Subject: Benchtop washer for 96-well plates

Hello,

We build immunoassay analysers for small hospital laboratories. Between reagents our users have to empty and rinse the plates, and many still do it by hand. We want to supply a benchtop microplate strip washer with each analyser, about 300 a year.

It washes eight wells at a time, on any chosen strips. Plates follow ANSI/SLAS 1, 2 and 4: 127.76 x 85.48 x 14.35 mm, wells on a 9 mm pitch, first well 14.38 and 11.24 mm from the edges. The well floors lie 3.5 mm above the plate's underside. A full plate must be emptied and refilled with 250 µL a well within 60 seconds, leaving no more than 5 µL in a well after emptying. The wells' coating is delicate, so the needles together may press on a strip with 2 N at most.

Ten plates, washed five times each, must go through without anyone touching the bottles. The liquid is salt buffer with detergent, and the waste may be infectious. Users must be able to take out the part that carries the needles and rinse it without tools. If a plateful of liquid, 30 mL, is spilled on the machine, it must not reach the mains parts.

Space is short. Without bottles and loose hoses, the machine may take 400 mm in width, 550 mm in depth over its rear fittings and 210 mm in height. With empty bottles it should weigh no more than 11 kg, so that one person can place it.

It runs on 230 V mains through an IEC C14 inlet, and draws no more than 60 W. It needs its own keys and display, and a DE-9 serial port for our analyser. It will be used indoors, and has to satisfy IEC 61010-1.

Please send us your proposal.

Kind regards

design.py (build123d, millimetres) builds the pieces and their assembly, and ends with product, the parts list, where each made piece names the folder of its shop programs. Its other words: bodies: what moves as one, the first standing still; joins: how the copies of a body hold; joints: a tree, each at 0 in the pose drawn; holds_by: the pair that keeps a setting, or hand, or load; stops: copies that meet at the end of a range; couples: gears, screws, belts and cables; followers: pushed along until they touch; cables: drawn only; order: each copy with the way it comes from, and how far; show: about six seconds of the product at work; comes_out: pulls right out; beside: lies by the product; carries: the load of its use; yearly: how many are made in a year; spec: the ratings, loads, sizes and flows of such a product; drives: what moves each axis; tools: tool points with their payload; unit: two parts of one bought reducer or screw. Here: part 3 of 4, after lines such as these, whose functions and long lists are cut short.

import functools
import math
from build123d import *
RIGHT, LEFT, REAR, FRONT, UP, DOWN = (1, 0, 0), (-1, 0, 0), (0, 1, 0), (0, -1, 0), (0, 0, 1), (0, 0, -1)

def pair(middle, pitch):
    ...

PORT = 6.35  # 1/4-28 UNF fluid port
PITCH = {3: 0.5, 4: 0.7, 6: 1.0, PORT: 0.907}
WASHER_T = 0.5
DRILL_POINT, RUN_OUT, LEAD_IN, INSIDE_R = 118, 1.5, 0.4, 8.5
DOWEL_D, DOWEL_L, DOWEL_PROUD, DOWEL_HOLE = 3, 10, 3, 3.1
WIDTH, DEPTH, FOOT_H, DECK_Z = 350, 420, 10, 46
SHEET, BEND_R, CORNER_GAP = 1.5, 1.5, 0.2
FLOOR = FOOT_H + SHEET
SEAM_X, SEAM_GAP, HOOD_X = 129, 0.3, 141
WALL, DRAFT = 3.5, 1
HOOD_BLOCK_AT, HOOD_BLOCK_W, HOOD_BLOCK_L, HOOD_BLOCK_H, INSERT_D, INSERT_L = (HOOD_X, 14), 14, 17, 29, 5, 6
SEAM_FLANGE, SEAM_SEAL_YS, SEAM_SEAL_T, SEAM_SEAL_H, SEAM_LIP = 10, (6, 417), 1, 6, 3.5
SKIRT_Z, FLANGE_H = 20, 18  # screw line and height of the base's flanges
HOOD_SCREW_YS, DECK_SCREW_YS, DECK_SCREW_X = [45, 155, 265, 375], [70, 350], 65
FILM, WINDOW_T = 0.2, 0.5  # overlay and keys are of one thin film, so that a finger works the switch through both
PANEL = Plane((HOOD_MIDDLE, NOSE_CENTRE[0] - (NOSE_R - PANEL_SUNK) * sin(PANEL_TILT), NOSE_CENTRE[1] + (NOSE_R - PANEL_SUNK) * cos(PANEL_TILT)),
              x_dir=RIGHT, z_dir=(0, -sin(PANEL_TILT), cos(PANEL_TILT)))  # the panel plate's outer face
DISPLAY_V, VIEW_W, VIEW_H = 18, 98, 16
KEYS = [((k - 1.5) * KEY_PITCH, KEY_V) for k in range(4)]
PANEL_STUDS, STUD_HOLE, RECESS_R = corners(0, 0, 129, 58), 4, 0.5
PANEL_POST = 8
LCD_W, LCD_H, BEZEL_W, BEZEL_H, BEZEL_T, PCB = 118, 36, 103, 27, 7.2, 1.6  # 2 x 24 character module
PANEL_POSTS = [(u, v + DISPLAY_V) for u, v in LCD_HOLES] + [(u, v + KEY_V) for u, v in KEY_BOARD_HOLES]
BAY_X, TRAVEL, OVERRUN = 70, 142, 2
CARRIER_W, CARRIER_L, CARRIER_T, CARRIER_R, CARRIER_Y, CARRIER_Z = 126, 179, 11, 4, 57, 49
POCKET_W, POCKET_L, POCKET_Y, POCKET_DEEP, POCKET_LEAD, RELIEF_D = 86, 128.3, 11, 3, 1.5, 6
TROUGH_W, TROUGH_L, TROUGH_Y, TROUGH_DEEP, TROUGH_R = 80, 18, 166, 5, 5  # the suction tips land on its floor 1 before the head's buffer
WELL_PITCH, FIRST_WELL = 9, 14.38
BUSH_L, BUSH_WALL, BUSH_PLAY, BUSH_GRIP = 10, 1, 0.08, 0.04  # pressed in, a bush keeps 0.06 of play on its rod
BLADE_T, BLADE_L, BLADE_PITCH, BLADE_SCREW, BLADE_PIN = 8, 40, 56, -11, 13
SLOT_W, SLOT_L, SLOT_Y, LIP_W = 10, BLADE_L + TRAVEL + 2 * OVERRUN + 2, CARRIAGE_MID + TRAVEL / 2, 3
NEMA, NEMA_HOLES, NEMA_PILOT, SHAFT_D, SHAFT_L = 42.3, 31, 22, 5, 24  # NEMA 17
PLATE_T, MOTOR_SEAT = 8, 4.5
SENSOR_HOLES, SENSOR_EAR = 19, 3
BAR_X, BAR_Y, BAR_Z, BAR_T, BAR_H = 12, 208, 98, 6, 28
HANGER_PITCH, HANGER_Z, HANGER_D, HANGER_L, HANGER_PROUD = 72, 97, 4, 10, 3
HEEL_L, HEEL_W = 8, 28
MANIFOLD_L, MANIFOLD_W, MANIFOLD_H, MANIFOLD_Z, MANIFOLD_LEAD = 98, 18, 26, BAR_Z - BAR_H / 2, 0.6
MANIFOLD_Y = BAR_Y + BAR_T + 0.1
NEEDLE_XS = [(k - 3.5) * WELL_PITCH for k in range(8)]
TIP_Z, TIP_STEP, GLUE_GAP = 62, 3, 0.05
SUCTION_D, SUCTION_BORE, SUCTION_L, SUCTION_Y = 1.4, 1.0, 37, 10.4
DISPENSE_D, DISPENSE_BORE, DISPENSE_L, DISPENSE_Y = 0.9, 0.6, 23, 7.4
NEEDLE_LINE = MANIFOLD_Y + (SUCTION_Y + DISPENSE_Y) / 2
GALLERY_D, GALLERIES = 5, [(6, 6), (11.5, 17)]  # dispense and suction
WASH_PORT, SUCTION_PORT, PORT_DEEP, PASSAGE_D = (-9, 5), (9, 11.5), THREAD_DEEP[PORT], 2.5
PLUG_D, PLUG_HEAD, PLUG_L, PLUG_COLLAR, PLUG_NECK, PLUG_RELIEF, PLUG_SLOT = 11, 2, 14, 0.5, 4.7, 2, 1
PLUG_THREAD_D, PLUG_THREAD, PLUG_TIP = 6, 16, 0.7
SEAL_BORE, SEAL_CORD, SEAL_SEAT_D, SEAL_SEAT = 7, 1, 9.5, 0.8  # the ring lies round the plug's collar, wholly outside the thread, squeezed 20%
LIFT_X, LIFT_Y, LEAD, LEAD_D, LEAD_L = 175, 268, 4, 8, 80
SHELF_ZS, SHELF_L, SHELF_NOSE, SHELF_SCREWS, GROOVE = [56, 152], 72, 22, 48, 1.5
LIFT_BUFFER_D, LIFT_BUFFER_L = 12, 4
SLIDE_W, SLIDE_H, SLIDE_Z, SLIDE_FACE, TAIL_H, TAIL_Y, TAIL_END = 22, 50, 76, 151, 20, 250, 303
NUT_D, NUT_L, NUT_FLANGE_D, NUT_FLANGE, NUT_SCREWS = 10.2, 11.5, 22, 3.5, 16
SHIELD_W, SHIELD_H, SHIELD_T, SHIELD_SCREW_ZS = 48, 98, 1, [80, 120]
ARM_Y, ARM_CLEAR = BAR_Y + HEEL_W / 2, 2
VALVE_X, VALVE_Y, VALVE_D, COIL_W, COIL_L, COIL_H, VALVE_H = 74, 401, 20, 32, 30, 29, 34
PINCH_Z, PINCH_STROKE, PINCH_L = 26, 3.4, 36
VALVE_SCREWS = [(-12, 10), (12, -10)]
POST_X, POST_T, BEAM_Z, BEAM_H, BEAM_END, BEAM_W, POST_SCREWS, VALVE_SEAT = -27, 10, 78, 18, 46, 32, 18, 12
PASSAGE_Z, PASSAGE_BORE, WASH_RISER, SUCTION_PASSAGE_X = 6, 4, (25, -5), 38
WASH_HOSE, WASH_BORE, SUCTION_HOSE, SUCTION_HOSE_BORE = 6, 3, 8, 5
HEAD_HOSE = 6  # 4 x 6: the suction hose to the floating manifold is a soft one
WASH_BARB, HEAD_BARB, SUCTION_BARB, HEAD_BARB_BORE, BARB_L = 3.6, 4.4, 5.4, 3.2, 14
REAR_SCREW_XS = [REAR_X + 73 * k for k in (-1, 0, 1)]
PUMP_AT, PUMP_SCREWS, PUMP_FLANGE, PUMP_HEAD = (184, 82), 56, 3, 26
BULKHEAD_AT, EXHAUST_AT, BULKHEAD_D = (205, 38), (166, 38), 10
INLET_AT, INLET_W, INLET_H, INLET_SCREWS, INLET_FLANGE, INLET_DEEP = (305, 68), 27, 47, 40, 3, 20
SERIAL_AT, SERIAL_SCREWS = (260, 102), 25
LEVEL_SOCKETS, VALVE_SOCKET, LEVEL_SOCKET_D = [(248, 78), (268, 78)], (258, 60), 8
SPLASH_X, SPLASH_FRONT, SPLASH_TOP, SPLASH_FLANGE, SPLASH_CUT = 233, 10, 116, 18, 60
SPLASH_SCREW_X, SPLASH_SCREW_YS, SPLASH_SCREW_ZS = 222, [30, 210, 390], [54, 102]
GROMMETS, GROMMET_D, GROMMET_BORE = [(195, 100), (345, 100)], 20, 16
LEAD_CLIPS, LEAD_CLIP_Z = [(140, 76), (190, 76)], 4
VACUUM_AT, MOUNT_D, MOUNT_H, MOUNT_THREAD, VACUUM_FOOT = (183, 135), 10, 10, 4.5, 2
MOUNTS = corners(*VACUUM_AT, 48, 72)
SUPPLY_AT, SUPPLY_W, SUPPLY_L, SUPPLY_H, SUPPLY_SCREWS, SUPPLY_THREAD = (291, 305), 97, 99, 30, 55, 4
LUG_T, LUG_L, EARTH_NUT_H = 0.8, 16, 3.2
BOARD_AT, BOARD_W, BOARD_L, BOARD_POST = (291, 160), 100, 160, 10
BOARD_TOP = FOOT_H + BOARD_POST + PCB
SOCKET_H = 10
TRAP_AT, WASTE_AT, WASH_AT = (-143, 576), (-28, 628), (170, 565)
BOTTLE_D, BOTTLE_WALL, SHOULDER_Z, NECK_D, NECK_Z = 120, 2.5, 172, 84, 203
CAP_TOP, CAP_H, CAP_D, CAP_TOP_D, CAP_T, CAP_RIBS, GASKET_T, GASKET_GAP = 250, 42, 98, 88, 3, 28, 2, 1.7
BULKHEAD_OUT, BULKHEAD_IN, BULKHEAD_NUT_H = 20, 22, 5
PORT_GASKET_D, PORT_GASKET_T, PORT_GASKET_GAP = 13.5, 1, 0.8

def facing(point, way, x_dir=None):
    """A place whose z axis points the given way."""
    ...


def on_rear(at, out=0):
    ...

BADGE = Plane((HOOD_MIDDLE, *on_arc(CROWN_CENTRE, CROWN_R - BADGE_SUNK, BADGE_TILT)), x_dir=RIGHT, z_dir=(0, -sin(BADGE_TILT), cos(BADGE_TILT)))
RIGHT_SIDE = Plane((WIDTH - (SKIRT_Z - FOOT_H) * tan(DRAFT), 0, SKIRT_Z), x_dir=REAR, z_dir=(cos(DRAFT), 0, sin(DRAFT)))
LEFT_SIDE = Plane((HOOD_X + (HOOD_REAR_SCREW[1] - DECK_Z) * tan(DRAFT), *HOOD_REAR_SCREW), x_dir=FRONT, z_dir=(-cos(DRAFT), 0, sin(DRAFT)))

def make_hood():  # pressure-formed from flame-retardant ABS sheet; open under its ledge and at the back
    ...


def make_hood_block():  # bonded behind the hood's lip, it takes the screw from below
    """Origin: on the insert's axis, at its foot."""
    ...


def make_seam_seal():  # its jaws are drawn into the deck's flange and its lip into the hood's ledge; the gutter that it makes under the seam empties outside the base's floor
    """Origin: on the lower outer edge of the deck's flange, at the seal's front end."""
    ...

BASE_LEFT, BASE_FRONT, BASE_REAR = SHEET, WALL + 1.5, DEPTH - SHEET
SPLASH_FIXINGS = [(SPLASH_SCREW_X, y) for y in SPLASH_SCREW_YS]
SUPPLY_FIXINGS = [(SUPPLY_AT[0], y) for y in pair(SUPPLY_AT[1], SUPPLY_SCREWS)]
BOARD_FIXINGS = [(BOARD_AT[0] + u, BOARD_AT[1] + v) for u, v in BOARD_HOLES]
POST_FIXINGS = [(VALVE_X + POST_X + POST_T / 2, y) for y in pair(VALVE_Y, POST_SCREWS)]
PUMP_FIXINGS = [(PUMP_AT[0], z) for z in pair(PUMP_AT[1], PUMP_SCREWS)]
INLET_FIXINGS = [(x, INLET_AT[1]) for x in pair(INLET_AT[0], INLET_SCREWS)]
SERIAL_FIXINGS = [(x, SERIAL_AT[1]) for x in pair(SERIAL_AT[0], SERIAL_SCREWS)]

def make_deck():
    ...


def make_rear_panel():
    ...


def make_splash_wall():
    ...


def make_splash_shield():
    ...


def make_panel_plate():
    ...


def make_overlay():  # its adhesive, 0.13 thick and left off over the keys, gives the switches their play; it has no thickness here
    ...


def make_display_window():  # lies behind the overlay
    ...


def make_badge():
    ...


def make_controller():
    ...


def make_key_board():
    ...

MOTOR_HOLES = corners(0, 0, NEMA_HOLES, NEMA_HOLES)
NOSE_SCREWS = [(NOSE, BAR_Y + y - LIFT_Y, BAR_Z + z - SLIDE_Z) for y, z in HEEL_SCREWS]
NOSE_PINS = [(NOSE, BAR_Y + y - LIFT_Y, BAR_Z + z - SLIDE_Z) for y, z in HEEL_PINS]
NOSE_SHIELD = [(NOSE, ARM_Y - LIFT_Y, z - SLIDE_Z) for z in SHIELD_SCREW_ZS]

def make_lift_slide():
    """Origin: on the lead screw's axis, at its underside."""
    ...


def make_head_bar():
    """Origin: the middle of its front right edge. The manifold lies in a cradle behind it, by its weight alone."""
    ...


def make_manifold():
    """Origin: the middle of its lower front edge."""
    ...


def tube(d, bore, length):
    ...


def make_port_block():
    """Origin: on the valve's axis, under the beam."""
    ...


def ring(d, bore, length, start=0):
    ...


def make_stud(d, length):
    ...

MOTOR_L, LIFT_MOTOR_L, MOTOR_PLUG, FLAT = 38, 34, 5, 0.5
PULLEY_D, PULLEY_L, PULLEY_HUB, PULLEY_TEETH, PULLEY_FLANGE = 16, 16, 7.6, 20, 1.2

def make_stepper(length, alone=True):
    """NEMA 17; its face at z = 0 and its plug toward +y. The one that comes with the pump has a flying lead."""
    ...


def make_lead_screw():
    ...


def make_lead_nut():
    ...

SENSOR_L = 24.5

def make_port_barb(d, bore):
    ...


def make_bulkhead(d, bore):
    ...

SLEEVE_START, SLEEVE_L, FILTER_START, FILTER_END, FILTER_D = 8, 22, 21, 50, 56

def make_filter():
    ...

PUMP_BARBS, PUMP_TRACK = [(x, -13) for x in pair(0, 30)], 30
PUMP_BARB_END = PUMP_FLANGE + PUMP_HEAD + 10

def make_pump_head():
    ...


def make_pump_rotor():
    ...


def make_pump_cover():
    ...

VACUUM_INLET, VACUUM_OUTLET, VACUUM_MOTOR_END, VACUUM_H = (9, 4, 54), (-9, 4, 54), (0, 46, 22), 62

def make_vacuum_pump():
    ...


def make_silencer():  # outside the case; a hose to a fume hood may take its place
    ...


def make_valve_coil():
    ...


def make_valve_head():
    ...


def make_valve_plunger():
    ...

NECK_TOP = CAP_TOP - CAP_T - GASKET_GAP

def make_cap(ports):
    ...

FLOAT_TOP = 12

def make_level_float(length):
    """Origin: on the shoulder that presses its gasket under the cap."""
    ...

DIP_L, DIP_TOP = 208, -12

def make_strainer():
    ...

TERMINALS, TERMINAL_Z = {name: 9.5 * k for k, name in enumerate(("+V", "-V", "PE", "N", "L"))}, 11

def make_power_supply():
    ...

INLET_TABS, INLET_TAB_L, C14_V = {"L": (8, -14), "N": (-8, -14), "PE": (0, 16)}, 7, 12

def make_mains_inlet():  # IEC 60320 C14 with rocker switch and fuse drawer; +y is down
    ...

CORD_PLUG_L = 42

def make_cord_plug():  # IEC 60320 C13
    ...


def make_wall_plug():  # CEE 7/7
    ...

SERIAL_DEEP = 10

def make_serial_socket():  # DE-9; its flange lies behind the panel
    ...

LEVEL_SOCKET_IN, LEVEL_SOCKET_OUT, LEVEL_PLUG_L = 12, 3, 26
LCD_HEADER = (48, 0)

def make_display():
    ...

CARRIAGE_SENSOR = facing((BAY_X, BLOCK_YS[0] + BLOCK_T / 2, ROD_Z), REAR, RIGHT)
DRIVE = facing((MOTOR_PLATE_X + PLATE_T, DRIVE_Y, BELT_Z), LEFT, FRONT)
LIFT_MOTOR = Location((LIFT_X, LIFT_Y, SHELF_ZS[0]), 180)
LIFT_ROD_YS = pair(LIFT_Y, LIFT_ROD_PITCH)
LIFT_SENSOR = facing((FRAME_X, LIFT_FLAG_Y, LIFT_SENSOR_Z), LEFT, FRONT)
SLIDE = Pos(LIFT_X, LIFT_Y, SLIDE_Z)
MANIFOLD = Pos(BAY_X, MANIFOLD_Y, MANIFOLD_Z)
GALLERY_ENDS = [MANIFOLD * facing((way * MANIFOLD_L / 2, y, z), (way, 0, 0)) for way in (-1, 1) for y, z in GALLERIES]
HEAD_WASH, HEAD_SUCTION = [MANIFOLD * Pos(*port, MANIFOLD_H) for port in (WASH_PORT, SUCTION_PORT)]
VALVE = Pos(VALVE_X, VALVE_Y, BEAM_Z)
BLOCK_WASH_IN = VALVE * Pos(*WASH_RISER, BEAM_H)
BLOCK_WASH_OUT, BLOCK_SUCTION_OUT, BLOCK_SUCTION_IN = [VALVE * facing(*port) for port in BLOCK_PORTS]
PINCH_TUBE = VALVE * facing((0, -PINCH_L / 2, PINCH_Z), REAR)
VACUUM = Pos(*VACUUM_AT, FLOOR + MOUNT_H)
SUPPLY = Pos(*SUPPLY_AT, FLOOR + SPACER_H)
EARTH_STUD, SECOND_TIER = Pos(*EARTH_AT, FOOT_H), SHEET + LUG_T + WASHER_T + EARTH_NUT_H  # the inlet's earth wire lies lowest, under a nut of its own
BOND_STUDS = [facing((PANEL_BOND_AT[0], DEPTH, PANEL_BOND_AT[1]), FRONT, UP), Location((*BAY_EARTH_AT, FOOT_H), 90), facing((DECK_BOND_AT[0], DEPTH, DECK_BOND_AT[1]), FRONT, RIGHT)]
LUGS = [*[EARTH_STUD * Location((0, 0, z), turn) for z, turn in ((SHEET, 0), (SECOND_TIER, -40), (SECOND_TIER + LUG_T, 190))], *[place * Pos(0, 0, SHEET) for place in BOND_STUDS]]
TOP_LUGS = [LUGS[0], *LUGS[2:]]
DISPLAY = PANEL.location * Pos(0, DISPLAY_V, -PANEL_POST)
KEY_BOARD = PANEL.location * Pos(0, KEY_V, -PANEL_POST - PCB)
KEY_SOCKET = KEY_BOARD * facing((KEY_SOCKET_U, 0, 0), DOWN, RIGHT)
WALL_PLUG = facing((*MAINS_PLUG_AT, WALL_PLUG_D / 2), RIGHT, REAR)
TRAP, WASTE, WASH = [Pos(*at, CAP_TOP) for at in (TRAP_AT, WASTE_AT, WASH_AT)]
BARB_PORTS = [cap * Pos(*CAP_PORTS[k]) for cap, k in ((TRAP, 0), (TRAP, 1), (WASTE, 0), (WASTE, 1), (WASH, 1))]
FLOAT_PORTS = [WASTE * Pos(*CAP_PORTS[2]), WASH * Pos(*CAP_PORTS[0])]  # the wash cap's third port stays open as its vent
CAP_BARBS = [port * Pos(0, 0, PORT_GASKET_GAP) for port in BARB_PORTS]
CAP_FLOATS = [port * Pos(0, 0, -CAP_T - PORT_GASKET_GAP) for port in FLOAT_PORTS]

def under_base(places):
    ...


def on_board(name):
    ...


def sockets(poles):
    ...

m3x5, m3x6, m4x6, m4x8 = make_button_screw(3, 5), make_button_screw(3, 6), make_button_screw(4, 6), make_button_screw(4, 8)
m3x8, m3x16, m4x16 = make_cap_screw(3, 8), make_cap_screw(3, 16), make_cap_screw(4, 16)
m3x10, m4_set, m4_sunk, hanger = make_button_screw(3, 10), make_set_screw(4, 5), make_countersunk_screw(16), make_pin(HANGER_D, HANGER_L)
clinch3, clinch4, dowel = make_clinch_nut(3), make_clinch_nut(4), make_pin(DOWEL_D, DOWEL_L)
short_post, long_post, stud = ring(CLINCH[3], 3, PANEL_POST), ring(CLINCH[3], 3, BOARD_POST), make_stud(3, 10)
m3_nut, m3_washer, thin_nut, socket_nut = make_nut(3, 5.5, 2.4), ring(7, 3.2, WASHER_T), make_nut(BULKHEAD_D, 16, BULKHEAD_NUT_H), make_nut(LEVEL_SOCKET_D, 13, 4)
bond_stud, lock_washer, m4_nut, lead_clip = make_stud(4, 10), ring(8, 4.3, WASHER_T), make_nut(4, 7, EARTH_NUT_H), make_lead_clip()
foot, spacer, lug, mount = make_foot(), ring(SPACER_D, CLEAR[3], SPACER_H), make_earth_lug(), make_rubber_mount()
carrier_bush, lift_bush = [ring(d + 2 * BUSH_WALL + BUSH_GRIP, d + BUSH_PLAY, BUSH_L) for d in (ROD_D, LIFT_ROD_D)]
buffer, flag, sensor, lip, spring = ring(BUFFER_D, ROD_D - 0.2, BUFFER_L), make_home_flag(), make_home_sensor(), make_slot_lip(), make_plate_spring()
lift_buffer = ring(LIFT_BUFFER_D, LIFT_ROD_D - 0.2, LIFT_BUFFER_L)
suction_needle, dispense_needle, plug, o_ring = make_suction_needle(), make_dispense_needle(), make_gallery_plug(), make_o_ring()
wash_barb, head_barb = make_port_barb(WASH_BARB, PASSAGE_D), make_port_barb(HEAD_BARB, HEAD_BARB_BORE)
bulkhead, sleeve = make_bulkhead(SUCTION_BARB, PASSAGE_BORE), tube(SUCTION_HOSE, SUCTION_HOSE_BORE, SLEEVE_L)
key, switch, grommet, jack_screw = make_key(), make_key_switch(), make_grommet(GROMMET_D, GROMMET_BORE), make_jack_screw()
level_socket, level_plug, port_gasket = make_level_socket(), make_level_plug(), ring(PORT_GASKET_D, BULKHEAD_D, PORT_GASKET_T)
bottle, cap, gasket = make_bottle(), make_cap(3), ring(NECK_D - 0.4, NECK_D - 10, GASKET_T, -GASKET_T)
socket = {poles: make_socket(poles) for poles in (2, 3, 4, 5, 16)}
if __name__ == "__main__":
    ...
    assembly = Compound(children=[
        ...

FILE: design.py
        *[Pos(LIFT_X, LIFT_ROD_YS[0], z) * lift_buffer for z in (SHELF_ZS[0] + PLATE_T, SHELF_ZS[1] - LIFT_BUFFER_L)],  # Lift buffer
        LIFT_MOTOR * make_stepper(LIFT_MOTOR_L),  # Lift motor-1
        LIFT_MOTOR * make_lead_screw(),  # Lead screw-1
        SLIDE * Pos(0, 0, TAIL_H) * make_lead_nut(),  # Lead nut-1
        *[SLIDE * Pos(x, 0, TAIL_H + NUT_FLANGE) * m3x8 for x in pair(0, NUT_SCREWS)],  # Lead nut screw
        SLIDE * make_lift_slide(),  # Lift slide-1
        *[Pos(LIFT_X, y, SLIDE_Z + z) * lift_bush for y, z in ((LIFT_ROD_YS[0], SLIDE_H - BUSH_L - LEAD_IN), (LIFT_ROD_YS[1], (TAIL_H - BUSH_L) / 2), (LIFT_ROD_YS[0], LEAD_IN))],  # Slide bush
        *[SLIDE * facing(place, LEFT) * Pos(0, 0, DOWEL_PROUD - DOWEL_L) * dowel for place in NOSE_PINS],  # Bar pin
        facing((SLIDE_FACE, ARM_Y, BAR_Z), LEFT, FRONT) * make_splash_shield(),  # Splash shield-1
        *[SLIDE * facing(place, LEFT) * Pos(0, 0, SHIELD_T) * m3x6 for place in NOSE_SHIELD],  # Shield screw
        Pos(SLIDE_FACE, BAR_Y, BAR_Z) * make_head_bar(),  # Head bar-1
        *[SLIDE * facing(place, LEFT) * Pos(0, 0, HEEL_L) * m4x16 for place in NOSE_SCREWS],  # Bar screw
        MANIFOLD * make_manifold(),  # Manifold-1
        *[facing((x, MANIFOLD_Y - HANGER_PROUD, HANGER_Z), REAR) * hanger for x in pair(BAY_X, HANGER_PITCH)],  # Hanger pin
        *[Pos(BAY_X + x, MANIFOLD_Y + SUCTION_Y, TIP_Z) * suction_needle for x in NEEDLE_XS],  # Suction needle
        *[Pos(BAY_X + x, MANIFOLD_Y + DISPENSE_Y, TIP_Z + TIP_STEP) * dispense_needle for x in NEEDLE_XS],  # Dispense needle
        *[place * plug for place in GALLERY_ENDS],  # Gallery plug
        *[place * Pos(0, 0, -SEAL_SEAT / 2) * o_ring for place in GALLERY_ENDS],  # Plug seal
        *[place * wash_barb for place in (HEAD_WASH, BLOCK_WASH_IN, BLOCK_WASH_OUT)],  # Wash barb
        *[place * head_barb for place in (HEAD_SUCTION, BLOCK_SUCTION_IN)],  # Suction barb
        BLOCK_SUCTION_OUT * make_port_barb(SUCTION_BARB, PASSAGE_BORE),  # Waste barb-1
        *[Pos(x, y, FLOOR) * mount for x, y in MOUNTS],  # Rubber mount
        *[place * m3x5 for place in under_base(MOUNTS)],  # Mount screw
        VACUUM * make_vacuum_pump(),  # Vacuum pump-1
        *[Pos(x, y, FLOOR + MOUNT_H + VACUUM_FOOT) * m3x5 for x, y in MOUNTS],  # Vacuum pump screw
        *[Pos(x, y, FLOOR) * spacer for x, y in SUPPLY_FIXINGS],  # Supply spacer
        SUPPLY * make_power_supply(),  # Power supply-1
        *[place * m3_washer for place in under_base(SUPPLY_FIXINGS)],  # Supply washer
        *[place * Pos(0, 0, WASHER_T) * m3x10 for place in under_base(SUPPLY_FIXINGS)],  # Supply screw
        EARTH_STUD * make_stud(4, 15),  # Earth stud-1
        *[place * bond_stud for place in BOND_STUDS],  # Bond stud
        *[place * lug for place in LUGS],  # Earth lug
        *[place * Pos(0, 0, LUG_T) * lock_washer for place in TOP_LUGS],  # Earth washer
        *[place * Pos(0, 0, LUG_T + WASHER_T) * m4_nut for place in TOP_LUGS],  # Earth nut
        *[Pos(x, y, FLOOR) * lead_clip for x, y in LEAD_CLIPS],  # Lead clip
        Pos(*BOARD_AT, BOARD_TOP - PCB) * make_controller(),  # Controller-1
        *[Pos(x, y, BOARD_TOP) * m3x6 for x, y in BOARD_FIXINGS],  # Board screw
        *[place * socket[2] for place in sockets(2)],  # Two-pole socket
        *[place * socket[3] for place in sockets(3)],  # Three-pole socket
        *[place * socket[4] for place in sockets(4)],  # Motor socket
        *[place * socket[5] for place in (*sockets(5), KEY_SOCKET)],  # Key socket
        on_board("display") * socket[16],  # Ribbon socket-1
        Location() * make_rear_panel(),  # Rear panel-1
        *[on_rear((x, SKIRT_Z)) * m4x6 for x in REAR_SCREW_XS],  # Rear panel screw
        *[facing((x, BASE_REAR, z), FRONT) * clinch3 for x, z in PUMP_FIXINGS + INLET_FIXINGS],  # Rear panel nut
        LEFT_SIDE.location * facing((0, 0, -WALL - SHEET), DOWN) * clinch4,  # Return nut-1
        on_rear(PUMP_AT) * make_stepper(MOTOR_L, alone=False),  # Pump motor-1
        on_rear(PUMP_AT) * make_pump_head(),  # Pump head-1
        on_rear(PUMP_AT) * make_pump_rotor(),  # Pump rotor-1
        on_rear(PUMP_AT, PUMP_FLANGE + PUMP_HEAD - 2) * make_pump_cover(),  # Pump cover-1
        *[on_rear(at, PUMP_FLANGE) * m3x8 for at in PUMP_FIXINGS],  # Pump screw
        on_rear(INLET_AT) * make_mains_inlet(),  # Mains inlet-1
        *[on_rear(at, INLET_FLANGE) * m3x8 for at in INLET_FIXINGS],  # Inlet screw
        on_rear(INLET_AT, INLET_FLANGE) * Pos(0, C14_V) * make_cord_plug(),  # Cord plug-1
        WALL_PLUG * make_wall_plug(),  # Wall plug-1
        on_rear(SERIAL_AT, -SHEET) * make_serial_socket(),  # Serial socket-1
        *[on_rear(at) * jack_screw for at in SERIAL_FIXINGS],  # Jack screw
        *[on_rear(at) * level_socket for at in LEVEL_SOCKETS],  # Level socket
        on_rear(VALVE_SOCKET) * level_socket,  # Valve socket-1
        *[on_rear(at, -SHEET - 4) * socket_nut for at in (*LEVEL_SOCKETS, VALVE_SOCKET)],  # Socket nut
        *[on_rear(at, LEVEL_SOCKET_OUT) * level_plug for at in LEVEL_SOCKETS],  # Level plug
        on_rear(VALVE_SOCKET, LEVEL_SOCKET_OUT) * level_plug,  # Valve plug-1
        *[place * bulkhead for place in (on_rear(BULKHEAD_AT), on_rear(EXHAUST_AT), *CAP_BARBS[:4])],  # Bulkhead barb
        CAP_BARBS[4] * make_bulkhead(WASH_BARB, PASSAGE_D),  # Wash bulkhead-1
        *[on_rear(at, -SHEET - BULKHEAD_NUT_H) * thin_nut for at in (BULKHEAD_AT, EXHAUST_AT)],  # Bulkhead nut
        *[place * thin_nut for place in (*[port * Pos(0, 0, -CAP_T - BULKHEAD_NUT_H) for port in BARB_PORTS], *FLOAT_PORTS)],  # Bulkhead nut
        *[on_rear(at, SLEEVE_START) * sleeve for at in (BULKHEAD_AT, EXHAUST_AT)],  # Filter sleeve
        on_rear(BULKHEAD_AT) * make_filter(),  # Vacuum filter-1
        on_rear(EXHAUST_AT) * make_silencer(),  # Silencer-1
        Location() * make_splash_wall(),  # Splash wall-1
        *[Pos(x, y, FLOOR + SHEET) * m4x6 for x, y in SPLASH_FIXINGS],  # Wall foot screw
        *[facing((SPLASH_SCREW_X, BASE_REAR - SHEET, z), FRONT) * clinch4 for z in SPLASH_SCREW_ZS],  # Wall nut
        *[on_rear((SPLASH_SCREW_X, z)) * m4x6 for z in SPLASH_SCREW_ZS],  # Wall rear screw
        *[facing((SPLASH_X, y, z), RIGHT) * grommet for y, z in GROMMETS],  # Wall grommet
        Location() * make_deck(),  # Deck-1
        *[facing((0, y, SKIRT_Z), LEFT) * m4x6 for y in DECK_SCREW_YS],  # Deck side screw
        on_rear((DECK_SCREW_X, SKIRT_Z)) * m4x6,  # Deck rear screw-1
        *[Pos(x, SLOT_Y, DECK_Z) * lip for x in pair(BAY_X, BLADE_PITCH)],  # Slot lip
        Pos(SEAM_X - SEAM_GAP, SEAM_SEAL_YS[0], DECK_Z - SEAM_FLANGE) * make_seam_seal(),  # Seam seal-1
        VALVE * make_port_block(),  # Port block-1
        *[facing((x, y, DECK_Z - SHEET), DOWN) * m4x16 for x, y in POST_FIXINGS],  # Port block screw
        VALVE * make_valve_coil(),  # Valve coil-1
        VALVE * make_valve_head(),  # Valve head-1
        VALVE * make_valve_plunger(),  # Valve plunger-1
        *[VALVE * Pos(x, y, VALVE_SEAT) * m3x16 for x, y in VALVE_SCREWS],  # Valve screw
        PINCH_TUBE * tube(WASH_HOSE, WASH_BORE, PINCH_L),  # Pinch tube-1
        Location() * make_hood(),  # Hood-1
        Pos(*HOOD_BLOCK_AT, FLOOR) * make_hood_block(),  # Hood block-1
        facing((*HOOD_BLOCK_AT, FLOOR), DOWN) * ring(INSERT_D, 4, INSERT_L, -INSERT_L),  # Hood insert-1
        facing((*HOOD_BLOCK_AT, FOOT_H), DOWN) * m4x8,  # Hood bottom screw-1
        *[place * m4x8 for place in (*[RIGHT_SIDE.location * Pos(y, 0) for y in HOOD_SCREW_YS], LEFT_SIDE.location)],  # Hood side screw
        PANEL.location * make_panel_plate(),  # Panel plate-1
        *[PANEL.location * facing((u, v, 0), DOWN) * stud for u, v in PANEL_STUDS],  # Panel stud
        *[PANEL.location * facing((u, v, -SHEET - WALL), DOWN) * m3_washer for u, v in PANEL_STUDS],  # Panel washer
        *[PANEL.location * facing((u, v, -SHEET - WALL - WASHER_T), DOWN) * m3_nut for u, v in PANEL_STUDS],  # Panel nut
        *[PANEL.location * facing((u, v, 0), DOWN) * short_post for u, v in PANEL_POSTS],  # Panel standoff
        *[PANEL.location * facing((u, v, -PANEL_POST - PCB), DOWN) * m3x6 for u, v in PANEL_POSTS],  # Panel board screw
        DISPLAY * make_display(),  # Display-1
        KEY_BOARD * make_key_board(),  # Key board-1
        *[PANEL.location * Pos(u, v, -PANEL_POST) * switch for u, v in KEYS],  # Key switch
        PANEL.location * make_overlay(),  # Overlay-1
        PANEL.location * Pos(0, DISPLAY_V, -WINDOW_T) * make_display_window(),  # Display window-1
        *[PANEL.location * Pos(u, v, FILM) * key for u, v in KEYS],  # Key
        BADGE.location * make_badge(),  # Badge-1
        *[Pos(*at) * bottle for at in (TRAP_AT, WASH_AT)],  # Bottle
        Pos(*WASTE_AT) * bottle,  # Waste bottle-1
        TRAP * make_cap(2),  # Trap cap-1
        *[place * cap for place in (WASTE, WASH)],  # Bottle cap
        *[place * Pos(0, 0, -CAP_T) * gasket for place in (TRAP, WASTE, WASH)],  # Cap gasket
        *[place * port_gasket for place in (*BARB_PORTS, *[port * Pos(0, 0, -CAP_T - PORT_GASKET_T) for port in FLOAT_PORTS])],  # Port gasket
        CAP_FLOATS[0] * make_level_float(80),  # Waste float-1
        CAP_FLOATS[1] * make_level_float(230),  # Wash float-1
        CAP_BARBS[4] * Pos(0, 0, DIP_TOP - DIP_L) * tube(WASH_HOSE, WASH_BORE, DIP_L),  # Dip tube-1
        CAP_BARBS[4] * Pos(0, 0, DIP_TOP - DIP_L) * make_strainer(),  # Strainer-1
    ])


# ================================================================ Hoses and leads
def copies(name, count, first=1):
    return [f"{name}-{k}" for k in range(first, first + count)]


def tip(place, point=(0, 0, 0), way=UP, body="frame"):
    """Where a hose or lead leaves a part, and which way."""
    start, ahead = (place * Pos(point)).position, (place * Pos(Vector(point) + Vector(way))).position
    return body, start, ahead - start

def run(d, finish, start, *through, end):
    """A hose or lead from one tip to another; a point on its way may give its direction too."""
    stops = [p if len(p) == 2 else (p, None) for p in through]
    points = [start[1], *[Vector(p) for p, _ in stops], end[1]]
    ways = [start[2], *[Vector(way) if way else (b - a).normalized() + (c - b).normalized() for (_, way), a, b, c in zip(stops, points, points[1:], points[2:])], -end[2]]
    bodies = [start[0], *["frame"] * len(stops), end[0]]
    return {"d": d, "finish": finish, "through": [[body, [round(v, 2) for v in p], [round(v, 3) for v in way.normalized()]] for body, p, way in zip(bodies, points, ways)]}


def plugged(name):
    return tip(on_board(name), (0, 0, SOCKET_H))


def terminal(name):
    return tip(SUPPLY, (TERMINALS[name], SUPPLY_L / 2, TERMINAL_Z), REAR)


def inlet_tab(name):
    return tip(on_rear(INLET_AT), (*INLET_TABS[name], -INLET_DEEP - INLET_TAB_L), DOWN)


def motor_plug(place, length):
    return tip(place, (0, NEMA / 2 + MOTOR_PLUG, 5 - length), REAR)


def through_wall(grommet, dy, dz):
    """Two points that lead straight through a grommet of the splash wall."""
    y, z = GROMMETS[grommet]
    return [((SPLASH_X + dx, y + dy, z + dz), RIGHT) for dx in (-5, 3)]


def through_clip(clip):
    return [((LEAD_CLIPS[clip][0] + dx, LEAD_CLIPS[clip][1], FLOOR + LEAD_CLIP_Z), RIGHT) for dx in (-4, 4)]


def lug_end(lug):
    return tip(LUGS[lug], (LUG_L, 0, 2), RIGHT)


HOSE, BARB_TIP, CAP_TIP = "#e6e1d3 silicone", (0, 0, BARB_L), (0, 0, BULKHEAD_OUT)
PUMP_IN, PUMP_OUT = [tip(on_rear(PUMP_AT), (*at, PUMP_BARB_END)) for at in PUMP_BARBS]
HOSES = [
    # Wash: bottle, port block, peristaltic pump, pinch valve, dispense gallery. From pump to head it is one hose, whose length in the valve is the Pinch tube
    run(WASH_HOSE, HOSE, tip(CAP_BARBS[4], CAP_TIP), (160, 560, 306), (115, 552, 318), (66, 535, 285), (50, 505, 215), (66, 455, 170), (92, 408, 150), end=tip(BLOCK_WASH_IN, BARB_TIP)),
    run(WASH_HOSE, HOSE, tip(BLOCK_WASH_OUT, BARB_TIP), (106, 468, 90), (140, 490, 95), end=PUMP_IN),
    run(WASH_HOSE, HOSE, PUMP_OUT, (170, 492, 112), (110, 480, 116), end=tip(PINCH_TUBE, (0, 0, PINCH_L))),
    run(WASH_HOSE, HOSE, tip(PINCH_TUBE, way=DOWN), (68, 315, 118), (62, 255, 156), end=tip(HEAD_WASH, BARB_TIP, body="manifold")),
    # Suction: gallery, port block, waste bottle, trap, filter, vacuum pump, and out through the rear panel to the silencer
    run(HEAD_HOSE, HOSE, tip(HEAD_SUCTION, BARB_TIP, body="manifold"), (84, 262, 156), (102, 318, 108), end=tip(BLOCK_SUCTION_IN, BARB_TIP)),
    run(SUCTION_HOSE, HOSE, tip(BLOCK_SUCTION_OUT, BARB_TIP), (106, 495, 66), (82, 590, 58), (35, 685, 95), (-20, 712, 170), (-40, 692, 255), (-43, 660, 292), end=tip(CAP_BARBS[2], CAP_TIP)),
    run(SUCTION_HOSE, HOSE, tip(CAP_BARBS[3], CAP_TIP), (-32, 618, 325), (-68, 603, 350), (-110, 586, 325), end=tip(CAP_BARBS[1], CAP_TIP)),
    run(SUCTION_HOSE, HOSE, tip(CAP_BARBS[0], CAP_TIP), (-150, 598, 294), (-122, 624, 265), (-91, 610, 222), (-76, 580, 192), (-60, 556, 135), (-8, 528, 70), (55, 492, 52), (125, 484, 44), (178, 497, 38),
        end=tip(on_rear(BULKHEAD_AT), (0, 0, FILTER_END))),
    run(SUCTION_HOSE, HOSE, tip(on_rear(BULKHEAD_AT), (0, 0, -BULKHEAD_IN), DOWN), ((226, 338, 40), FRONT), ((226, 224, 72), FRONT), end=tip(VACUUM, VACUUM_INLET, REAR)),
    run(SUCTION_HOSE, HOSE, tip(VACUUM, VACUUM_OUTLET, REAR), ((217, 224, 72), REAR), ((217, 332, 38), REAR), ((192, 365, 38), (-4, 1, 0)),
        end=tip(on_rear(EXHAUST_AT), (0, 0, -BULKHEAD_IN), DOWN)),
]
LEAD_GREY, LEAD_BLACK, EARTH_WIRE = "grey plastic", "black rubber", "#9fbf2a plastic"
TWIN, WASTE_LEAD = 1.4, [(-16, 660, 300), (-14, 692, 280), (-6, 722, 150), (30, 700, 12), (80, 600, 2), (112, 500, 2), (215, 488, 2), (262, 492, 45)]
LEADS = [
    run(7, LEAD_BLACK, tip(on_rear(INLET_AT, INLET_FLANGE), (0, C14_V, CORD_PLUG_L)), (318, 540, 12), (360, 700, 4), (470, 765, 4), (560, 753, 4), (650, 748, 5), end=tip(WALL_PLUG, way=DOWN)),
    run(2.5, "brown plastic", inlet_tab("L"), (324, 376, 55), end=terminal("L")),
    run(2.5, "blue plastic", inlet_tab("N"), (310, 376, 55), end=terminal("N")),
    run(2.5, EARTH_WIRE, inlet_tab("PE"), (308, 381, 38), (300, 390, 17), end=lug_end(0)),
    run(2.5, EARTH_WIRE, lug_end(1), (296, 371, 21), end=terminal("PE")),
    run(2.5, EARTH_WIRE, lug_end(2), (241, 389, 30), (256, 398, 48), (275, 410, 63), end=lug_end(3)),
    run(2.5, EARTH_WIRE, lug_end(4), (52, 381, 17), (22, 372, 20), (22, 335, 24), (62, 328, 28), (84, 356, 30), (60, 392, 32), (52, 412, 35), end=lug_end(5)),  # a loop lets the deck lift off
    run(2, "red plastic", terminal("+V"), (291, 368, 38), (293, 345, 52), (316, 262, 56), end=plugged("supply")),
    run(2, LEAD_BLACK, terminal("-V"), (300, 368, 38), (302, 345, 52), (322, 262, 54), end=plugged("supply")),
    run(4, LEAD_GREY, motor_plug(DRIVE, MOTOR_L), (200, 335, 88), *through_wall(1, -3.5, -3.5), (256, 318, 92), (252, 235, 78), end=plugged("carrier")),
    run(4, LEAD_GREY, tip(on_rear(PUMP_AT), (0, -16, -MOTOR_L), DOWN), (194, 357, 102), *through_wall(1, 3.5, 3.5), (262, 322, 98), (256, 255, 76), end=plugged("pump")),
    run(3, LEAD_GREY, tip(on_rear(VALVE_SOCKET), (0, 0, -LEVEL_SOCKET_IN), DOWN), (268, 330, 62), (284, 262, 62), end=plugged("valve")),
    run(4, LEAD_GREY, motor_plug(LIFT_MOTOR, LIFT_MOTOR_L), (180, 214, 34), (190, 204, 68), (206, 199, 93), *through_wall(0, 3.5, -3.5), (254, 190, 80), end=plugged("lift")),
    run(4, LEAD_GREY, tip(VACUUM, VACUUM_MOTOR_END, REAR), (183, 199, 60), (187, 196, 86), (204, 198, 102), *through_wall(0, 3.5, 3.5), (282, 218, 84), end=plugged("vacuum")),
    run(3, LEAD_GREY, tip(LIFT_SENSOR, (SENSOR_L / 2, 0, SENSOR_EAR / 2), RIGHT), (202, 202, 130), (214, 193, 109), *through_wall(0, -3.5, 3.5), (252, 170, 88), end=plugged("lift home")),
    run(3, LEAD_GREY, tip(CARRIAGE_SENSOR, (SENSOR_L / 2, 0, SENSOR_EAR / 2), RIGHT), (96, 50, 24), ((110, 53, 21.2), RIGHT), (123, 63, 18.5), *through_clip(0), *through_clip(1), (222, 105, 45), (216, 172, 90),
        *through_wall(0, -3.5, -3.5), (256, 162, 82), end=plugged("carrier home")),
    run(3, LEAD_GREY, tip(on_rear(LEVEL_SOCKETS[0]), (0, 0, -LEVEL_SOCKET_IN), DOWN), (280, 330, 72), (328, 200, 66), end=plugged("wash level")),
    run(3, LEAD_GREY, tip(on_rear(LEVEL_SOCKETS[1]), (0, 0, -LEVEL_SOCKET_IN), DOWN), (290, 330, 76), (332, 190, 72), end=plugged("waste level")),
    run(3, LEAD_GREY, tip(on_rear(SERIAL_AT, -SHEET), (0, 0, -SERIAL_DEEP), DOWN), (295, 330, 94), (334, 165, 78), end=plugged("serial")),
    # The display's ribbon and the keys' five-core lead are 400 long: the hood lifts clear and lies beside the base with both plugged in
    run(1, LEAD_GREY, tip(DISPLAY, (*LCD_HEADER, -PCB - SOCKET_H), DOWN), (298, 150, 128), (304, 225, 150), (308, 272, 130), (306, 225, 106), (298, 130, 88), end=plugged("display")),
    run(4, LEAD_GREY, tip(KEY_SOCKET, (0, 0, SOCKET_H)), (254, 112, 106), (268, 175, 138), (276, 228, 156), (279, 252, 133), (276, 226, 110), (262, 140, 98), end=plugged("keys")),
    # The valve's lead runs outside, so that the deck lifts off and the valve is changed with its plug on
    run(3, LEAD_BLACK, tip(VALVE, (0, COIL_L / 2, 8 - COIL_H), REAR), (82, 440, 42), ((130, 444, 2), RIGHT), ((205, 442, 2), RIGHT), (246, 460, 14), (257, 476, 42),
        end=tip(on_rear(VALVE_SOCKET, LEVEL_SOCKET_OUT), (0, 0, LEVEL_PLUG_L))),
    # Level leads from the bottles
    run(4, HOSE, tip(CAP_FLOATS[1], (0, 0, FLOAT_TOP)), (146, 562, 292), (120, 550, 298), (100, 528, 255), (91, 515, 170), (93, 512, 90), (102, 503, 22), (140, 482, 3), (215, 478, 4), (244, 486, 48),
        end=tip(on_rear(LEVEL_SOCKETS[0], LEVEL_SOCKET_OUT), (0, 0, LEVEL_PLUG_L))),
    *[run(TWIN, HOSE, tip(CAP_FLOATS[0], (side, 0, FLOAT_TOP)), *[(x + side, y + side, z) for x, y, z in WASTE_LEAD],
          end=tip(on_rear(LEVEL_SOCKETS[1], LEVEL_SOCKET_OUT), (side, 0, LEVEL_PLUG_L))) for side in pair(0, TWIN)],
]


# ================================================================ Product
def made(folder, material, finish, **more):
    return {"folder": folder, "material": material, "finish": finish, **more}


def bought(name, finish, material, grams, *threads, **more):
    return {"bought": name, "finish": finish, "material": material, "grams": grams, **({"threads": list(threads)} if threads else {}), **more}


def thread(male, d, start, end, pitch=None):
    return {"male": male, "d": d, "pitch": pitch or PITCH[d], "from": list(start), "to": list(end)}


def standard(name, *pieces, **more):
    return {piece: {"bought": name, **more} for piece in pieces}


def stainless(name, *pieces):
    return standard(name, *pieces, material=STAINLESS, finish="stainless steel")


def put(names, way=None, travel=40, **more):
    return {"put": [names] if isinstance(names, str) else names, **({"from": list(way), "travel": travel} if way else {}), **more}


def group(name, steps, way, travel):
    return [{"group": name, "steps": steps}, put("@" + name, way, travel)]


def joined(names, to, how):
    return [[name, to, how] for name in names]


def earthed(lug, nut, way):
    return [put(name, way) for name in (f"Earth lug-{lug}", f"Earth washer-{nut}", f"Earth nut-{nut}")]


def cap_group(name, cap, gasket, ports, fittings, *more):
    seals, nuts = [f"Port gasket-{k}" for k in ports], [f"Bulkhead nut-{k + 2}" for k in ports]
    return group(name, [put(cap), put(gasket, DOWN, 60), put(seals, UP), put(fittings, UP), put(nuts, DOWN, 60), *more], UP, 260)


GREY, ALUMINIUM, ACETAL, STEEL, STAINLESS = "#787c83 paint", "aluminium 6061-T6", "acetal (POM)", "steel DC01", "stainless steel 304"
CHASSIS, BLACK, WHITE, PALE = "light grey paint", "black plastic", "white plastic", "#e2ded0 plastic"
CARRIER_MOTOR = "NEMA 17 stepper motor 42 x 38, 1.8 deg, 1 A, 0.3 N m"
LIFT_UNIT = "NEMA 17 stepper motor 42 x 34, 1.8 deg, 1 A, 0.22 N m, with Tr8x4 lead screw and acetal nut"
PUMP_UNIT = "peristaltic pump, 3 rollers, 150 mL/min at 300 rpm, with NEMA 17 stepper motor 1 A, 0.4 N m"
VALVE_UNIT = "solenoid pinch valve, normally open, 24 V 4 W for 3 x 6 tube"
IDLER_UNIT = "GT2 idler pulley, 20 teeth, on stainless ball bearings, bore 3"
MOTOR_THREADS = [thread(False, 3, (x, y, 0), (x, y, -4.5)) for x, y in MOTOR_HOLES]
PORT_THREAD = thread(True, PORT, (0, 0, 0), (0, 0, 0.5 - PORT_DEEP))
NECK_THREAD, CAP_THREAD = thread(True, NECK_D, (0, 0, NECK_TOP), (0, 0, NECK_TOP - 24), 5), thread(False, NECK_D, (0, 0, -CAP_T - 3), (0, 0, -CAP_T - 30), 5)
FLOAT_THREAD, BULKHEAD_THREAD = thread(True, BULKHEAD_D, (0, 0, 0), (0, 0, FLOAT_TOP), 1), thread(True, BULKHEAD_D, (0, 0, 0), (0, 0, -10), 1)
SOCKET_THREAD = thread(True, LEVEL_SOCKET_D, (0, 0, 0), (0, 0, -LEVEL_SOCKET_IN), 1)
SIDEWAYS, PANEL_OUT, PANEL_IN = tuple(RIGHT_SIDE.z_dir), tuple(PANEL.z_dir), tuple(-PANEL.z_dir)
FIRST_ROW = round(NEEDLE_LINE - (CARRIER_Y + POCKET_Y + POCKET_L - FIRST_WELL), 2)
RAISED, FILLING, DIPPED = 14, 8, -1.5  # the suction tips clear of the plate, just inside the wells' rims, and on their floors
IN_TROUGH = CARRIER_Z + CARRIER_T - TROUGH_DEEP - TIP_Z  # and on the trough's floor
FILL_TURNS = 4  # of the pump, at 0.5 mL each: 250 uL a well
BOARD_SOCKETS = [*copies("Two-pole socket", 5), *copies("Three-pole socket", 3), *copies("Motor socket", 3), "Key socket-1", "Ribbon socket-1"]


def prime():
    """Flushes the needles into the trough, sucks it empty, and lifts the head."""
    return [{"move": {"dispense": 360 * FILL_TURNS}, "seconds": 0.8, "steady": True}, {"move": {"head": IN_TROUGH, "valve": PINCH_STROKE}, "seconds": 0.3}, {"move": {"head": RAISED}, "seconds": 0.6}]


def wash_row(row, count, seconds):
    """Steps to a row, empties it, fills it with the valve open, and lifts the head."""
    return [{"move": {"carrier": FIRST_ROW + row * WELL_PITCH}, "seconds": seconds}, {"move": {"head": DIPPED}, "seconds": 0.4}, {"move": {"head": FILLING, "valve": 0}, "seconds": 0.3},
            {"move": {"dispense": 360 * FILL_TURNS * count}, "seconds": 0.8, "steady": True}, {"move": {"head": RAISED, "valve": PINCH_STROKE}, "seconds": 0.2}]


product = {
    "name": "Microplate washer",
    "yearly": 300,
    "pieces": {
        "Hood": made("hood", "ABS V0", GREY),
        "Deck": made("deck", "aluminium 5052-H32", GREY),
        "Base": made("base", STEEL, CHASSIS),
        "Rear panel": made("rear_panel", STEEL, GREY),
        "Splash wall": made("splash_wall", STEEL, CHASSIS),
        "Idler bracket": made("idler_bracket", STEEL, "zinc steel"),
        "Spill tray": made("spill_tray", "PP", WHITE),
        "Slot lip": made("slot_lip", "ABS", "#787c83 plastic"),
        "Panel plate": made("panel_plate", "aluminium 5052-H32", "aluminium"),
        "Overlay": made("overlay", "PET", "#c9cabf plastic", flexible=True),
        "Display window": made("display_window", "PET", "#34362a clear"),
        "Key": made("key", "PET", "#a4a5a0 plastic", flexible=True),
        "Badge": made("badge", "PET", "#c9cabf plastic"),
        "Controller": made("controller", "FR4", "green plastic"),
        "Key board": made("key_board", "FR4", "green plastic"),
        "Carrier": made("carrier", "PVC", BLACK),  # rigid PVC, here and below, withstands both alcohol and bleach
        "Plate spring": made("plate_spring", "stainless spring steel 301", "stainless steel", flexible=True),
        "Carriage": made("carriage", ALUMINIUM, "aluminium"),
        "Belt clamp": made("belt_clamp", ALUMINIUM, "aluminium"),
        "Rod block": made("rod_block", ALUMINIUM, "aluminium"),
        "Carrier rod": made("carrier_rod", "stainless steel 303", "stainless steel"),
        "Motor plate": made("motor_plate", ALUMINIUM, "aluminium"),
        "Home flag": made("home_flag", STAINLESS, "stainless steel"),
        "Lift frame": made("lift_frame", ALUMINIUM, "aluminium"),
        "Lift brace": made("lift_brace", ALUMINIUM, "aluminium"),
        "Lift shelf": made("lift_shelf", ALUMINIUM, "aluminium"),
        "Lift rod": made("lift_rod", "stainless steel 303", "stainless steel"),
        "Lift slide": made("lift_slide", ALUMINIUM, "aluminium"),
        "Splash shield": made("splash_shield", "aluminium 5052-H32", "black paint"),
        "Head bar": made("head_bar", ALUMINIUM, "black paint"),
        "Manifold": made("manifold", "PVC", "dark grey plastic", threads=[thread(False, 6, (way * MANIFOLD_L / 2, y, z), (way * (MANIFOLD_L / 2 - PLUG_THREAD), y, z)) for way in (-1, 1) for y, z in GALLERIES]),
        "Suction needle": made("suction_needle", "stainless steel 316", "stainless steel"),
        "Dispense needle": made("dispense_needle", "stainless steel 316", "stainless steel"),
        "Gallery plug": made("gallery_plug", "PVC", BLACK, threads=[thread(True, 6, (0, 0, -PLUG_RELIEF), (0, 0, -PLUG_L))]),
        "Port block": made("port_block", "PVC", PALE),
        "Hood block": made("hood_block", "ABS V0", BLACK),
        "Carrier motor": bought(CARRIER_MOTOR, BLACK, "steel", 270, *MOTOR_THREADS),
        "Carrier motor shaft": bought(CARRIER_MOTOR, "steel", "steel", 9),
        "Lift motor": bought(LIFT_UNIT, BLACK, "steel", 215, *MOTOR_THREADS),
        "Lead screw": bought(LIFT_UNIT, "stainless steel", STAINLESS, 35),
        "Lead nut": bought(LIFT_UNIT, WHITE, ACETAL, 3),
        "Pump motor": bought(PUMP_UNIT, BLACK, "steel", 280),
        "Pump head": bought(PUMP_UNIT, WHITE, "PP", 45),
        "Pump rotor": bought(PUMP_UNIT, "blue plastic", "steel", 30),
        "Pump cover": bought(PUMP_UNIT, "clear", "PC", 2),
        "Valve coil": bought(VALVE_UNIT, BLACK, "steel", 95, *[thread(False, 3, (x, y, 0), (x, y, -5)) for x, y in VALVE_SCREWS]),
        "Valve head": bought(VALVE_UNIT, "aluminium", ALUMINIUM, 22),
        "Valve plunger": bought(VALVE_UNIT, "stainless steel", STAINLESS, 15),
        "Pinch tube": bought("silicone tube 3 x 6", HOSE, "silicone", 1, tube=WASH_HOSE),
        "Drive pulley": bought("GT2 pulley, 20 teeth, bore 5", "aluminium", ALUMINIUM, 6, thread(False, 3, (SHAFT_D / 2, 0, PULLEY_HUB / 2), (PULLEY_D / 2, 0, PULLEY_HUB / 2))),
        "Idler pulley": bought(IDLER_UNIT, "aluminium", ALUMINIUM, 4),
        "Idler race": bought(IDLER_UNIT, "stainless steel", "stainless steel 420", 1),
        "Belt": bought("toothed belt GT2, 2 mm pitch, 6 wide, 610 long", LEAD_BLACK, "rubber CR", 5),
        "Carriage bush": bought("polymer sleeve bearing 8 x 10 x 10", "#d9c66b plastic", ACETAL, 0.4),
        "Slide bush": bought("polymer sleeve bearing 6 x 8 x 10", "#d9c66b plastic", ACETAL, 0.3),
        "Buffer": bought("rubber buffer sleeve 8 x 14 x 14", LEAD_BLACK, "rubber NBR", 1.8),
        "Lift buffer": bought("rubber buffer sleeve 6 x 12 x 4", LEAD_BLACK, "rubber NBR", 0.4),
        "Home sensor": bought("slotted optical home switch 5 V, 3.1 gap, with lead", BLACK, "PC", 3),
        "Vacuum pump": bought("diaphragm vacuum pump 24 V 12 W, 12 L/min, EPDM, with suppressed motor", "dark grey plastic", "PPS-GF40", 380),
        "Silencer": bought("porous silencer with barb for 5 mm tube", WHITE, "HDPE", 2),
        "Rubber mount": bought("anti-vibration mount 10 x 10, M3 female both ends", LEAD_BLACK, "rubber NR", 2, thread(False, 3, (0, 0, 0), (0, 0, MOUNT_THREAD)),
                               thread(False, 3, (0, 0, MOUNT_H), (0, 0, MOUNT_H - MOUNT_THREAD))),
        "Vacuum filter": bought("hydrophobic PTFE disc filter 50 with barbs for 5 mm tube", WHITE, "PP", 14),
        "Filter sleeve": bought("silicone tube 5 x 8", HOSE, "silicone", 1),
        # The barbs' 1/4-28 threads are sealed with PTFE tape, which is left out
        "Wash barb": bought("hose barb 1/4-28 UNF for 3 mm tube", WHITE, "PP", 0.5, PORT_THREAD),
        "Suction barb": bought("hose barb 1/4-28 UNF for 4 mm tube", WHITE, "PP", 0.5, PORT_THREAD),
        "Waste barb": bought("hose barb 1/4-28 UNF for 5 mm tube", WHITE, "PP", 0.5, PORT_THREAD),
        "Bulkhead barb": bought("bulkhead hose fitting M10x1 for 5 mm tube", WHITE, "PP", 2, BULKHEAD_THREAD),
        "Wash bulkhead": bought("bulkhead hose fitting M10x1 for 3 mm tube", WHITE, "PP", 2, BULKHEAD_THREAD),
        "Bulkhead nut": bought("polypropylene lock nut M10x1", WHITE, "PP", 1, thread(False, BULKHEAD_D, (0, 0, 0), (0, 0, 5), 1)),
        "Bottle": bought("heavy-wall polycarbonate vacuum bottle 2 L, neck 83B", "clear", "PC", 320, NECK_THREAD),
        "Waste bottle": bought("heavy-wall polycarbonate vacuum bottle 2 L, neck 83B", "#a98468 clear", "PC", 320, NECK_THREAD),
        "Trap cap": bought("screw closure 83B with two ports", WHITE, "PP", 65, CAP_THREAD),
        "Bottle cap": bought("screw closure 83B with three ports", WHITE, "PP", 65, CAP_THREAD),
        "Cap gasket": bought("silicone gasket for closure 83B", HOSE, "silicone", 3),
        "Port gasket": bought("flat silicone gasket 10 x 13.5 x 1", HOSE, "silicone", 0.1),
        "Waste float": bought("reed float switch M10x1, stem 80", WHITE, "PP", 10, FLOAT_THREAD),
        "Wash float": bought("reed float switch M10x1, stem 230", WHITE, "PP", 15, FLOAT_THREAD),
        "Dip tube": bought("silicone tube 3 x 6", HOSE, "silicone", 5),
        "Strainer": bought("suction strainer for 3 mm tube", WHITE, "PP", 2),
        "Power supply": bought("enclosed power supply 100-240 V to 24 V 3.2 A 75 W", "aluminium", "aluminium 5052-H32", 300, *[thread(False, 3, (0, y, 0), (0, y, SUPPLY_THREAD)) for y in pair(0, SUPPLY_SCREWS)]),
        "Supply spacer": bought("round spacer 12 x 3.4 x 5", "aluminium", ALUMINIUM, 1.4),
        "Mains inlet": bought("IEC C14 inlet 250 V with two-pole switch and fuse T3.15 A", BLACK, "PA6 V0", 35),
        "Cord plug": bought("IEC C13 connector of the mains cord", BLACK, "PVC", 25),
        "Wall plug": bought("CEE 7/7 plug of the mains cord 250 V", BLACK, "PVC", 45),
        "Serial socket": bought("DE-9 panel socket", "zinc steel", "steel", 8, *[thread(False, 3, (x, 0, 0), (x, 0, -5)) for x in pair(0, SERIAL_SCREWS)]),
        "Jack screw": bought("D-sub jack screw M3x6", "nickel", "brass C360", 1, thread(True, 3, (0, 0, 0), (0, 0, -6))),
        "Level socket": bought("M8 two-pole panel socket", "nickel", "brass C360", 5, SOCKET_THREAD),
        "Level plug": bought("M8 two-pole snap-in plug", BLACK, "PVC", 3),
        "Valve socket": bought("M8 three-pole panel socket", "nickel", "brass C360", 5, SOCKET_THREAD),  # three poles, so that no level plug fits it
        "Valve plug": bought("M8 three-pole snap-in plug", BLACK, "PVC", 3),
        "Display": bought("character LCD module 2 x 24, 5 V", "#4b4d3c plastic", "FR4", 45),
        "Key switch": bought("tactile switch 6 x 6 x 8, 2.6 N", BLACK, "PA6", 0.3),
        "Two-pole socket": bought("JST XH header and plug, 2 poles", WHITE, "PA6", 0.4),
        "Three-pole socket": bought("JST XH header and plug, 3 poles", WHITE, "PA6", 0.5),
        "Motor socket": bought("JST XH header and plug, 4 poles", WHITE, "PA6", 0.6),
        "Key socket": bought("JST XH header and plug, 5 poles", WHITE, "PA6", 0.7),
        "Ribbon socket": bought("IDC box header and plug, 16 poles", BLACK, "PBT-GF30", 3),
        "Earth lug": bought("ring terminal M4", "tin", "copper", 1),
        "Earth washer": bought("serrated lock washer DIN 6798 A 4.3", "stainless steel", STAINLESS, 0.2),
        "Lead clip": bought("self-adhesive cable clip 12 x 12 for 3 mm", WHITE, "PA6", 0.4),
        "Foot": bought("rubber foot 20 x 10 for M4", LEAD_BLACK, "rubber NBR", 3),
        "Wall grommet": bought("rubber grommet 20 x 16", LEAD_BLACK, "rubber EPDM", 1),
        "Seam seal": bought("push-on edge seal with lip, for 1.5 sheet, 411 long", LEAD_BLACK, "rubber EPDM", 9),
        "Plug seal": {"bought": "ORING 7x1", "material": "rubber EPDM"},
        # Medium thread lock also goes on the set screws and on the screws of motors, idler, belt clamp, lead nut, head bar and vacuum pump; none on PVC or ABS, so the carrier screws get theirs on their tips only
        "Carrier screw, thread lock": {"bought": "ISO10642 M4x16", "finish": "blackened steel", "material": STAINLESS},
        **stainless("ISO7380 M4x8", "Foot screw", "Rod block screw", "Motor plate screw, thread lock", "Brace foot screw", "Frame screw", "Hood bottom screw", "Hood side screw"),
        **stainless("ISO7380 M4x6", "Bracket screw", "Rear panel screw", "Wall foot screw", "Wall rear screw", "Deck side screw", "Deck rear screw"),
        **stainless("ISO7380 M3x6", "Tray screw", "Flag screw", "Spring screw", "Shield screw", "Board screw", "Panel board screw"),
        **stainless("ISO7380 M3x5", "Mount screw", "Vacuum pump screw"),
        **stainless("ISO7380 M3x10", "Supply screw"),
        **stainless("ISO4762 M3x8", "Sensor screw", "Motor screw", "Clamp screw", "Lead nut screw", "Pump screw", "Inlet screw"),
        **stainless("ISO4762 M3x14", "Idler screw"),
        **stainless("ISO4762 M3x16", "Valve screw"),
        **stainless("ISO4762 M4x16", "Shelf screw", "Brace end screw", "Bar screw", "Port block screw"),
        **stainless("ISO4026 M4x5", "Carrier rod set screw", "Lift rod set screw"),
        **stainless("ISO4026 M3x5", "Pulley set screw"),
        **stainless("ISO2338 3x10", "Carrier pin", "Bar pin", "Foot pin"),
        **stainless("ISO2338 4x10", "Hanger pin"),
        **standard("CLINCH M4", "Foot nut", "Floor nut", "Left flange nut", "Right flange nut", "Rear flange nut", "Wall nut", "Return nut"),
        **standard("CLINCH M3", "Idler nut", "Rear panel nut"),
        **standard("STANDOFF M3x8", "Tray standoff", "Panel standoff"),
        **standard("STANDOFF M3x10", "Board standoff"),
        **standard("STUD M3x10", "Panel stud"),
        **standard("STUD M4x15", "Earth stud"),
        **standard("STUD M4x10", "Bond stud"),
        **standard("INSERT M4x6", "Hood insert"),
        **standard("ISO4032 M3", "Panel nut"),
        **standard("ISO4032 M4", "Earth nut"),
        **standard("ISO4035 M8x1", "Socket nut"),
        **standard("ISO7089 M3", "Panel washer", "Tray washer", "Supply washer"),
    },
    "bodies": {
        "frame": ["Base-1"],
        "carrier": ["Carriage-1", *copies("Carriage bush", 3), *copies("Carrier pin", 2), "Home flag-1", *copies("Flag screw", 2), "Belt clamp-1", *copies("Clamp screw", 2),
                    "Carrier-1", *copies("Carrier screw, thread lock", 2), *copies("Plate spring", 3), *copies("Spring screw", 3)],
        "drive pulley": ["Carrier motor shaft-1", "Drive pulley-1", "Pulley set screw-1"],
        "idler": ["Idler pulley-1"],
        "head": ["Lift slide-1", *copies("Slide bush", 3), "Lead nut-1", *copies("Lead nut screw", 2), *copies("Bar pin", 2), "Home flag-2", *copies("Flag screw", 2, 3),
                 "Splash shield-1", *copies("Shield screw", 2), "Head bar-1", *copies("Bar screw", 2)],
        "lead screw": ["Lead screw-1"],
        "manifold": ["Manifold-1", *copies("Hanger pin", 2), *copies("Suction needle", 8), *copies("Dispense needle", 8), *copies("Gallery plug", 4), *copies("Plug seal", 4),
                     "Wash barb-1", "Suction barb-1"],
        "pump rotor": ["Pump rotor-1"],
        "plunger": ["Valve plunger-1"],
    },
    "joins": [
        *joined([*copies("Foot nut", 4), *copies("Floor nut", 5), *copies("Left flange nut", 2), *copies("Right flange nut", 4), *copies("Rear flange nut", 4), *copies("Board standoff", 6),
                 *copies("Tray standoff", 2), "Earth stud-1", "Bond stud-2"], "Base-1", "press"),
        *joined(copies("Lead clip", 2), "Base-1", "glue"),
        *joined([*copies("Rear panel nut", 4), "Return nut-1", "Bond stud-1"], "Rear panel-1", "press"),
        *joined(copies("Wall nut", 2), "Splash wall-1", "press"),
        *joined(copies("Wall grommet", 2), "Splash wall-1", "snap"),
        *joined([*copies("Panel stud", 4), *copies("Panel standoff", 8)], "Panel plate-1", "press"),
        ["Hood block-1", "Hood-1", "glue"], ["Hood insert-1", "Hood block-1", "press"],  # the insert is knurled, and set with heat
        *joined([*copies("Carriage bush", 3), *copies("Carrier pin", 2)], "Carriage-1", "press"),  # the pins, here and below, are m6 in H7 and shut in by the piece they locate
        *joined([*copies("Slide bush", 3), *copies("Bar pin", 2)], "Lift slide-1", "press"),
        *[[f"Foot pin-{k + 1}", foot, "press"] for k, foot in enumerate(foot for foot in (*copies("Rod block", 2), "Lift frame-1", "Motor plate-1") for _ in range(2))],
        *joined([*copies("Suction needle", 8), *copies("Dispense needle", 8), *copies("Hanger pin", 2)], "Manifold-1", "glue"),
        *joined(["Buffer-1", "Buffer-3"], "Carrier rod-1", "press"),
        *joined(["Buffer-2", "Buffer-4"], "Carrier rod-2", "press"),
        *joined(copies("Lift buffer", 2), "Lift rod-1", "press"),
        *joined(copies("Slot lip", 2), "Deck-1", "glue"),
        *joined([*copies("Key", 4), "Display window-1", "Panel plate-1"], "Overlay-1", "glue"),
        *joined(BOARD_SOCKETS, "Controller-1", "solder"),
        *joined([*copies("Key switch", 4), "Key socket-2"], "Key board-1", "solder"),
        ["Idler nut-1", "Idler bracket-1", "press"], ["Badge-1", "Hood-1", "glue"], ["Seam seal-1", "Deck-1", "clamp"], ["Bond stud-3", "Deck-1", "press"],
        # Soft tubes are pushed over their barbs, and plugs into their sockets, by hand
        ["Pinch tube-1", "Valve head-1", "press"], ["Filter sleeve-1", "Bulkhead barb-1", "press"], ["Vacuum filter-1", "Filter sleeve-1", "press"],
        ["Filter sleeve-2", "Bulkhead barb-2", "press"], ["Silencer-1", "Filter sleeve-2", "press"], ["Dip tube-1", "Wash bulkhead-1", "press"], ["Strainer-1", "Dip tube-1", "press"],
        ["Cord plug-1", "Mains inlet-1", "press"], ["Level plug-1", "Level socket-1", "press"], ["Level plug-2", "Level socket-2", "press"], ["Valve plug-1", "Valve socket-1", "press"],
    ],
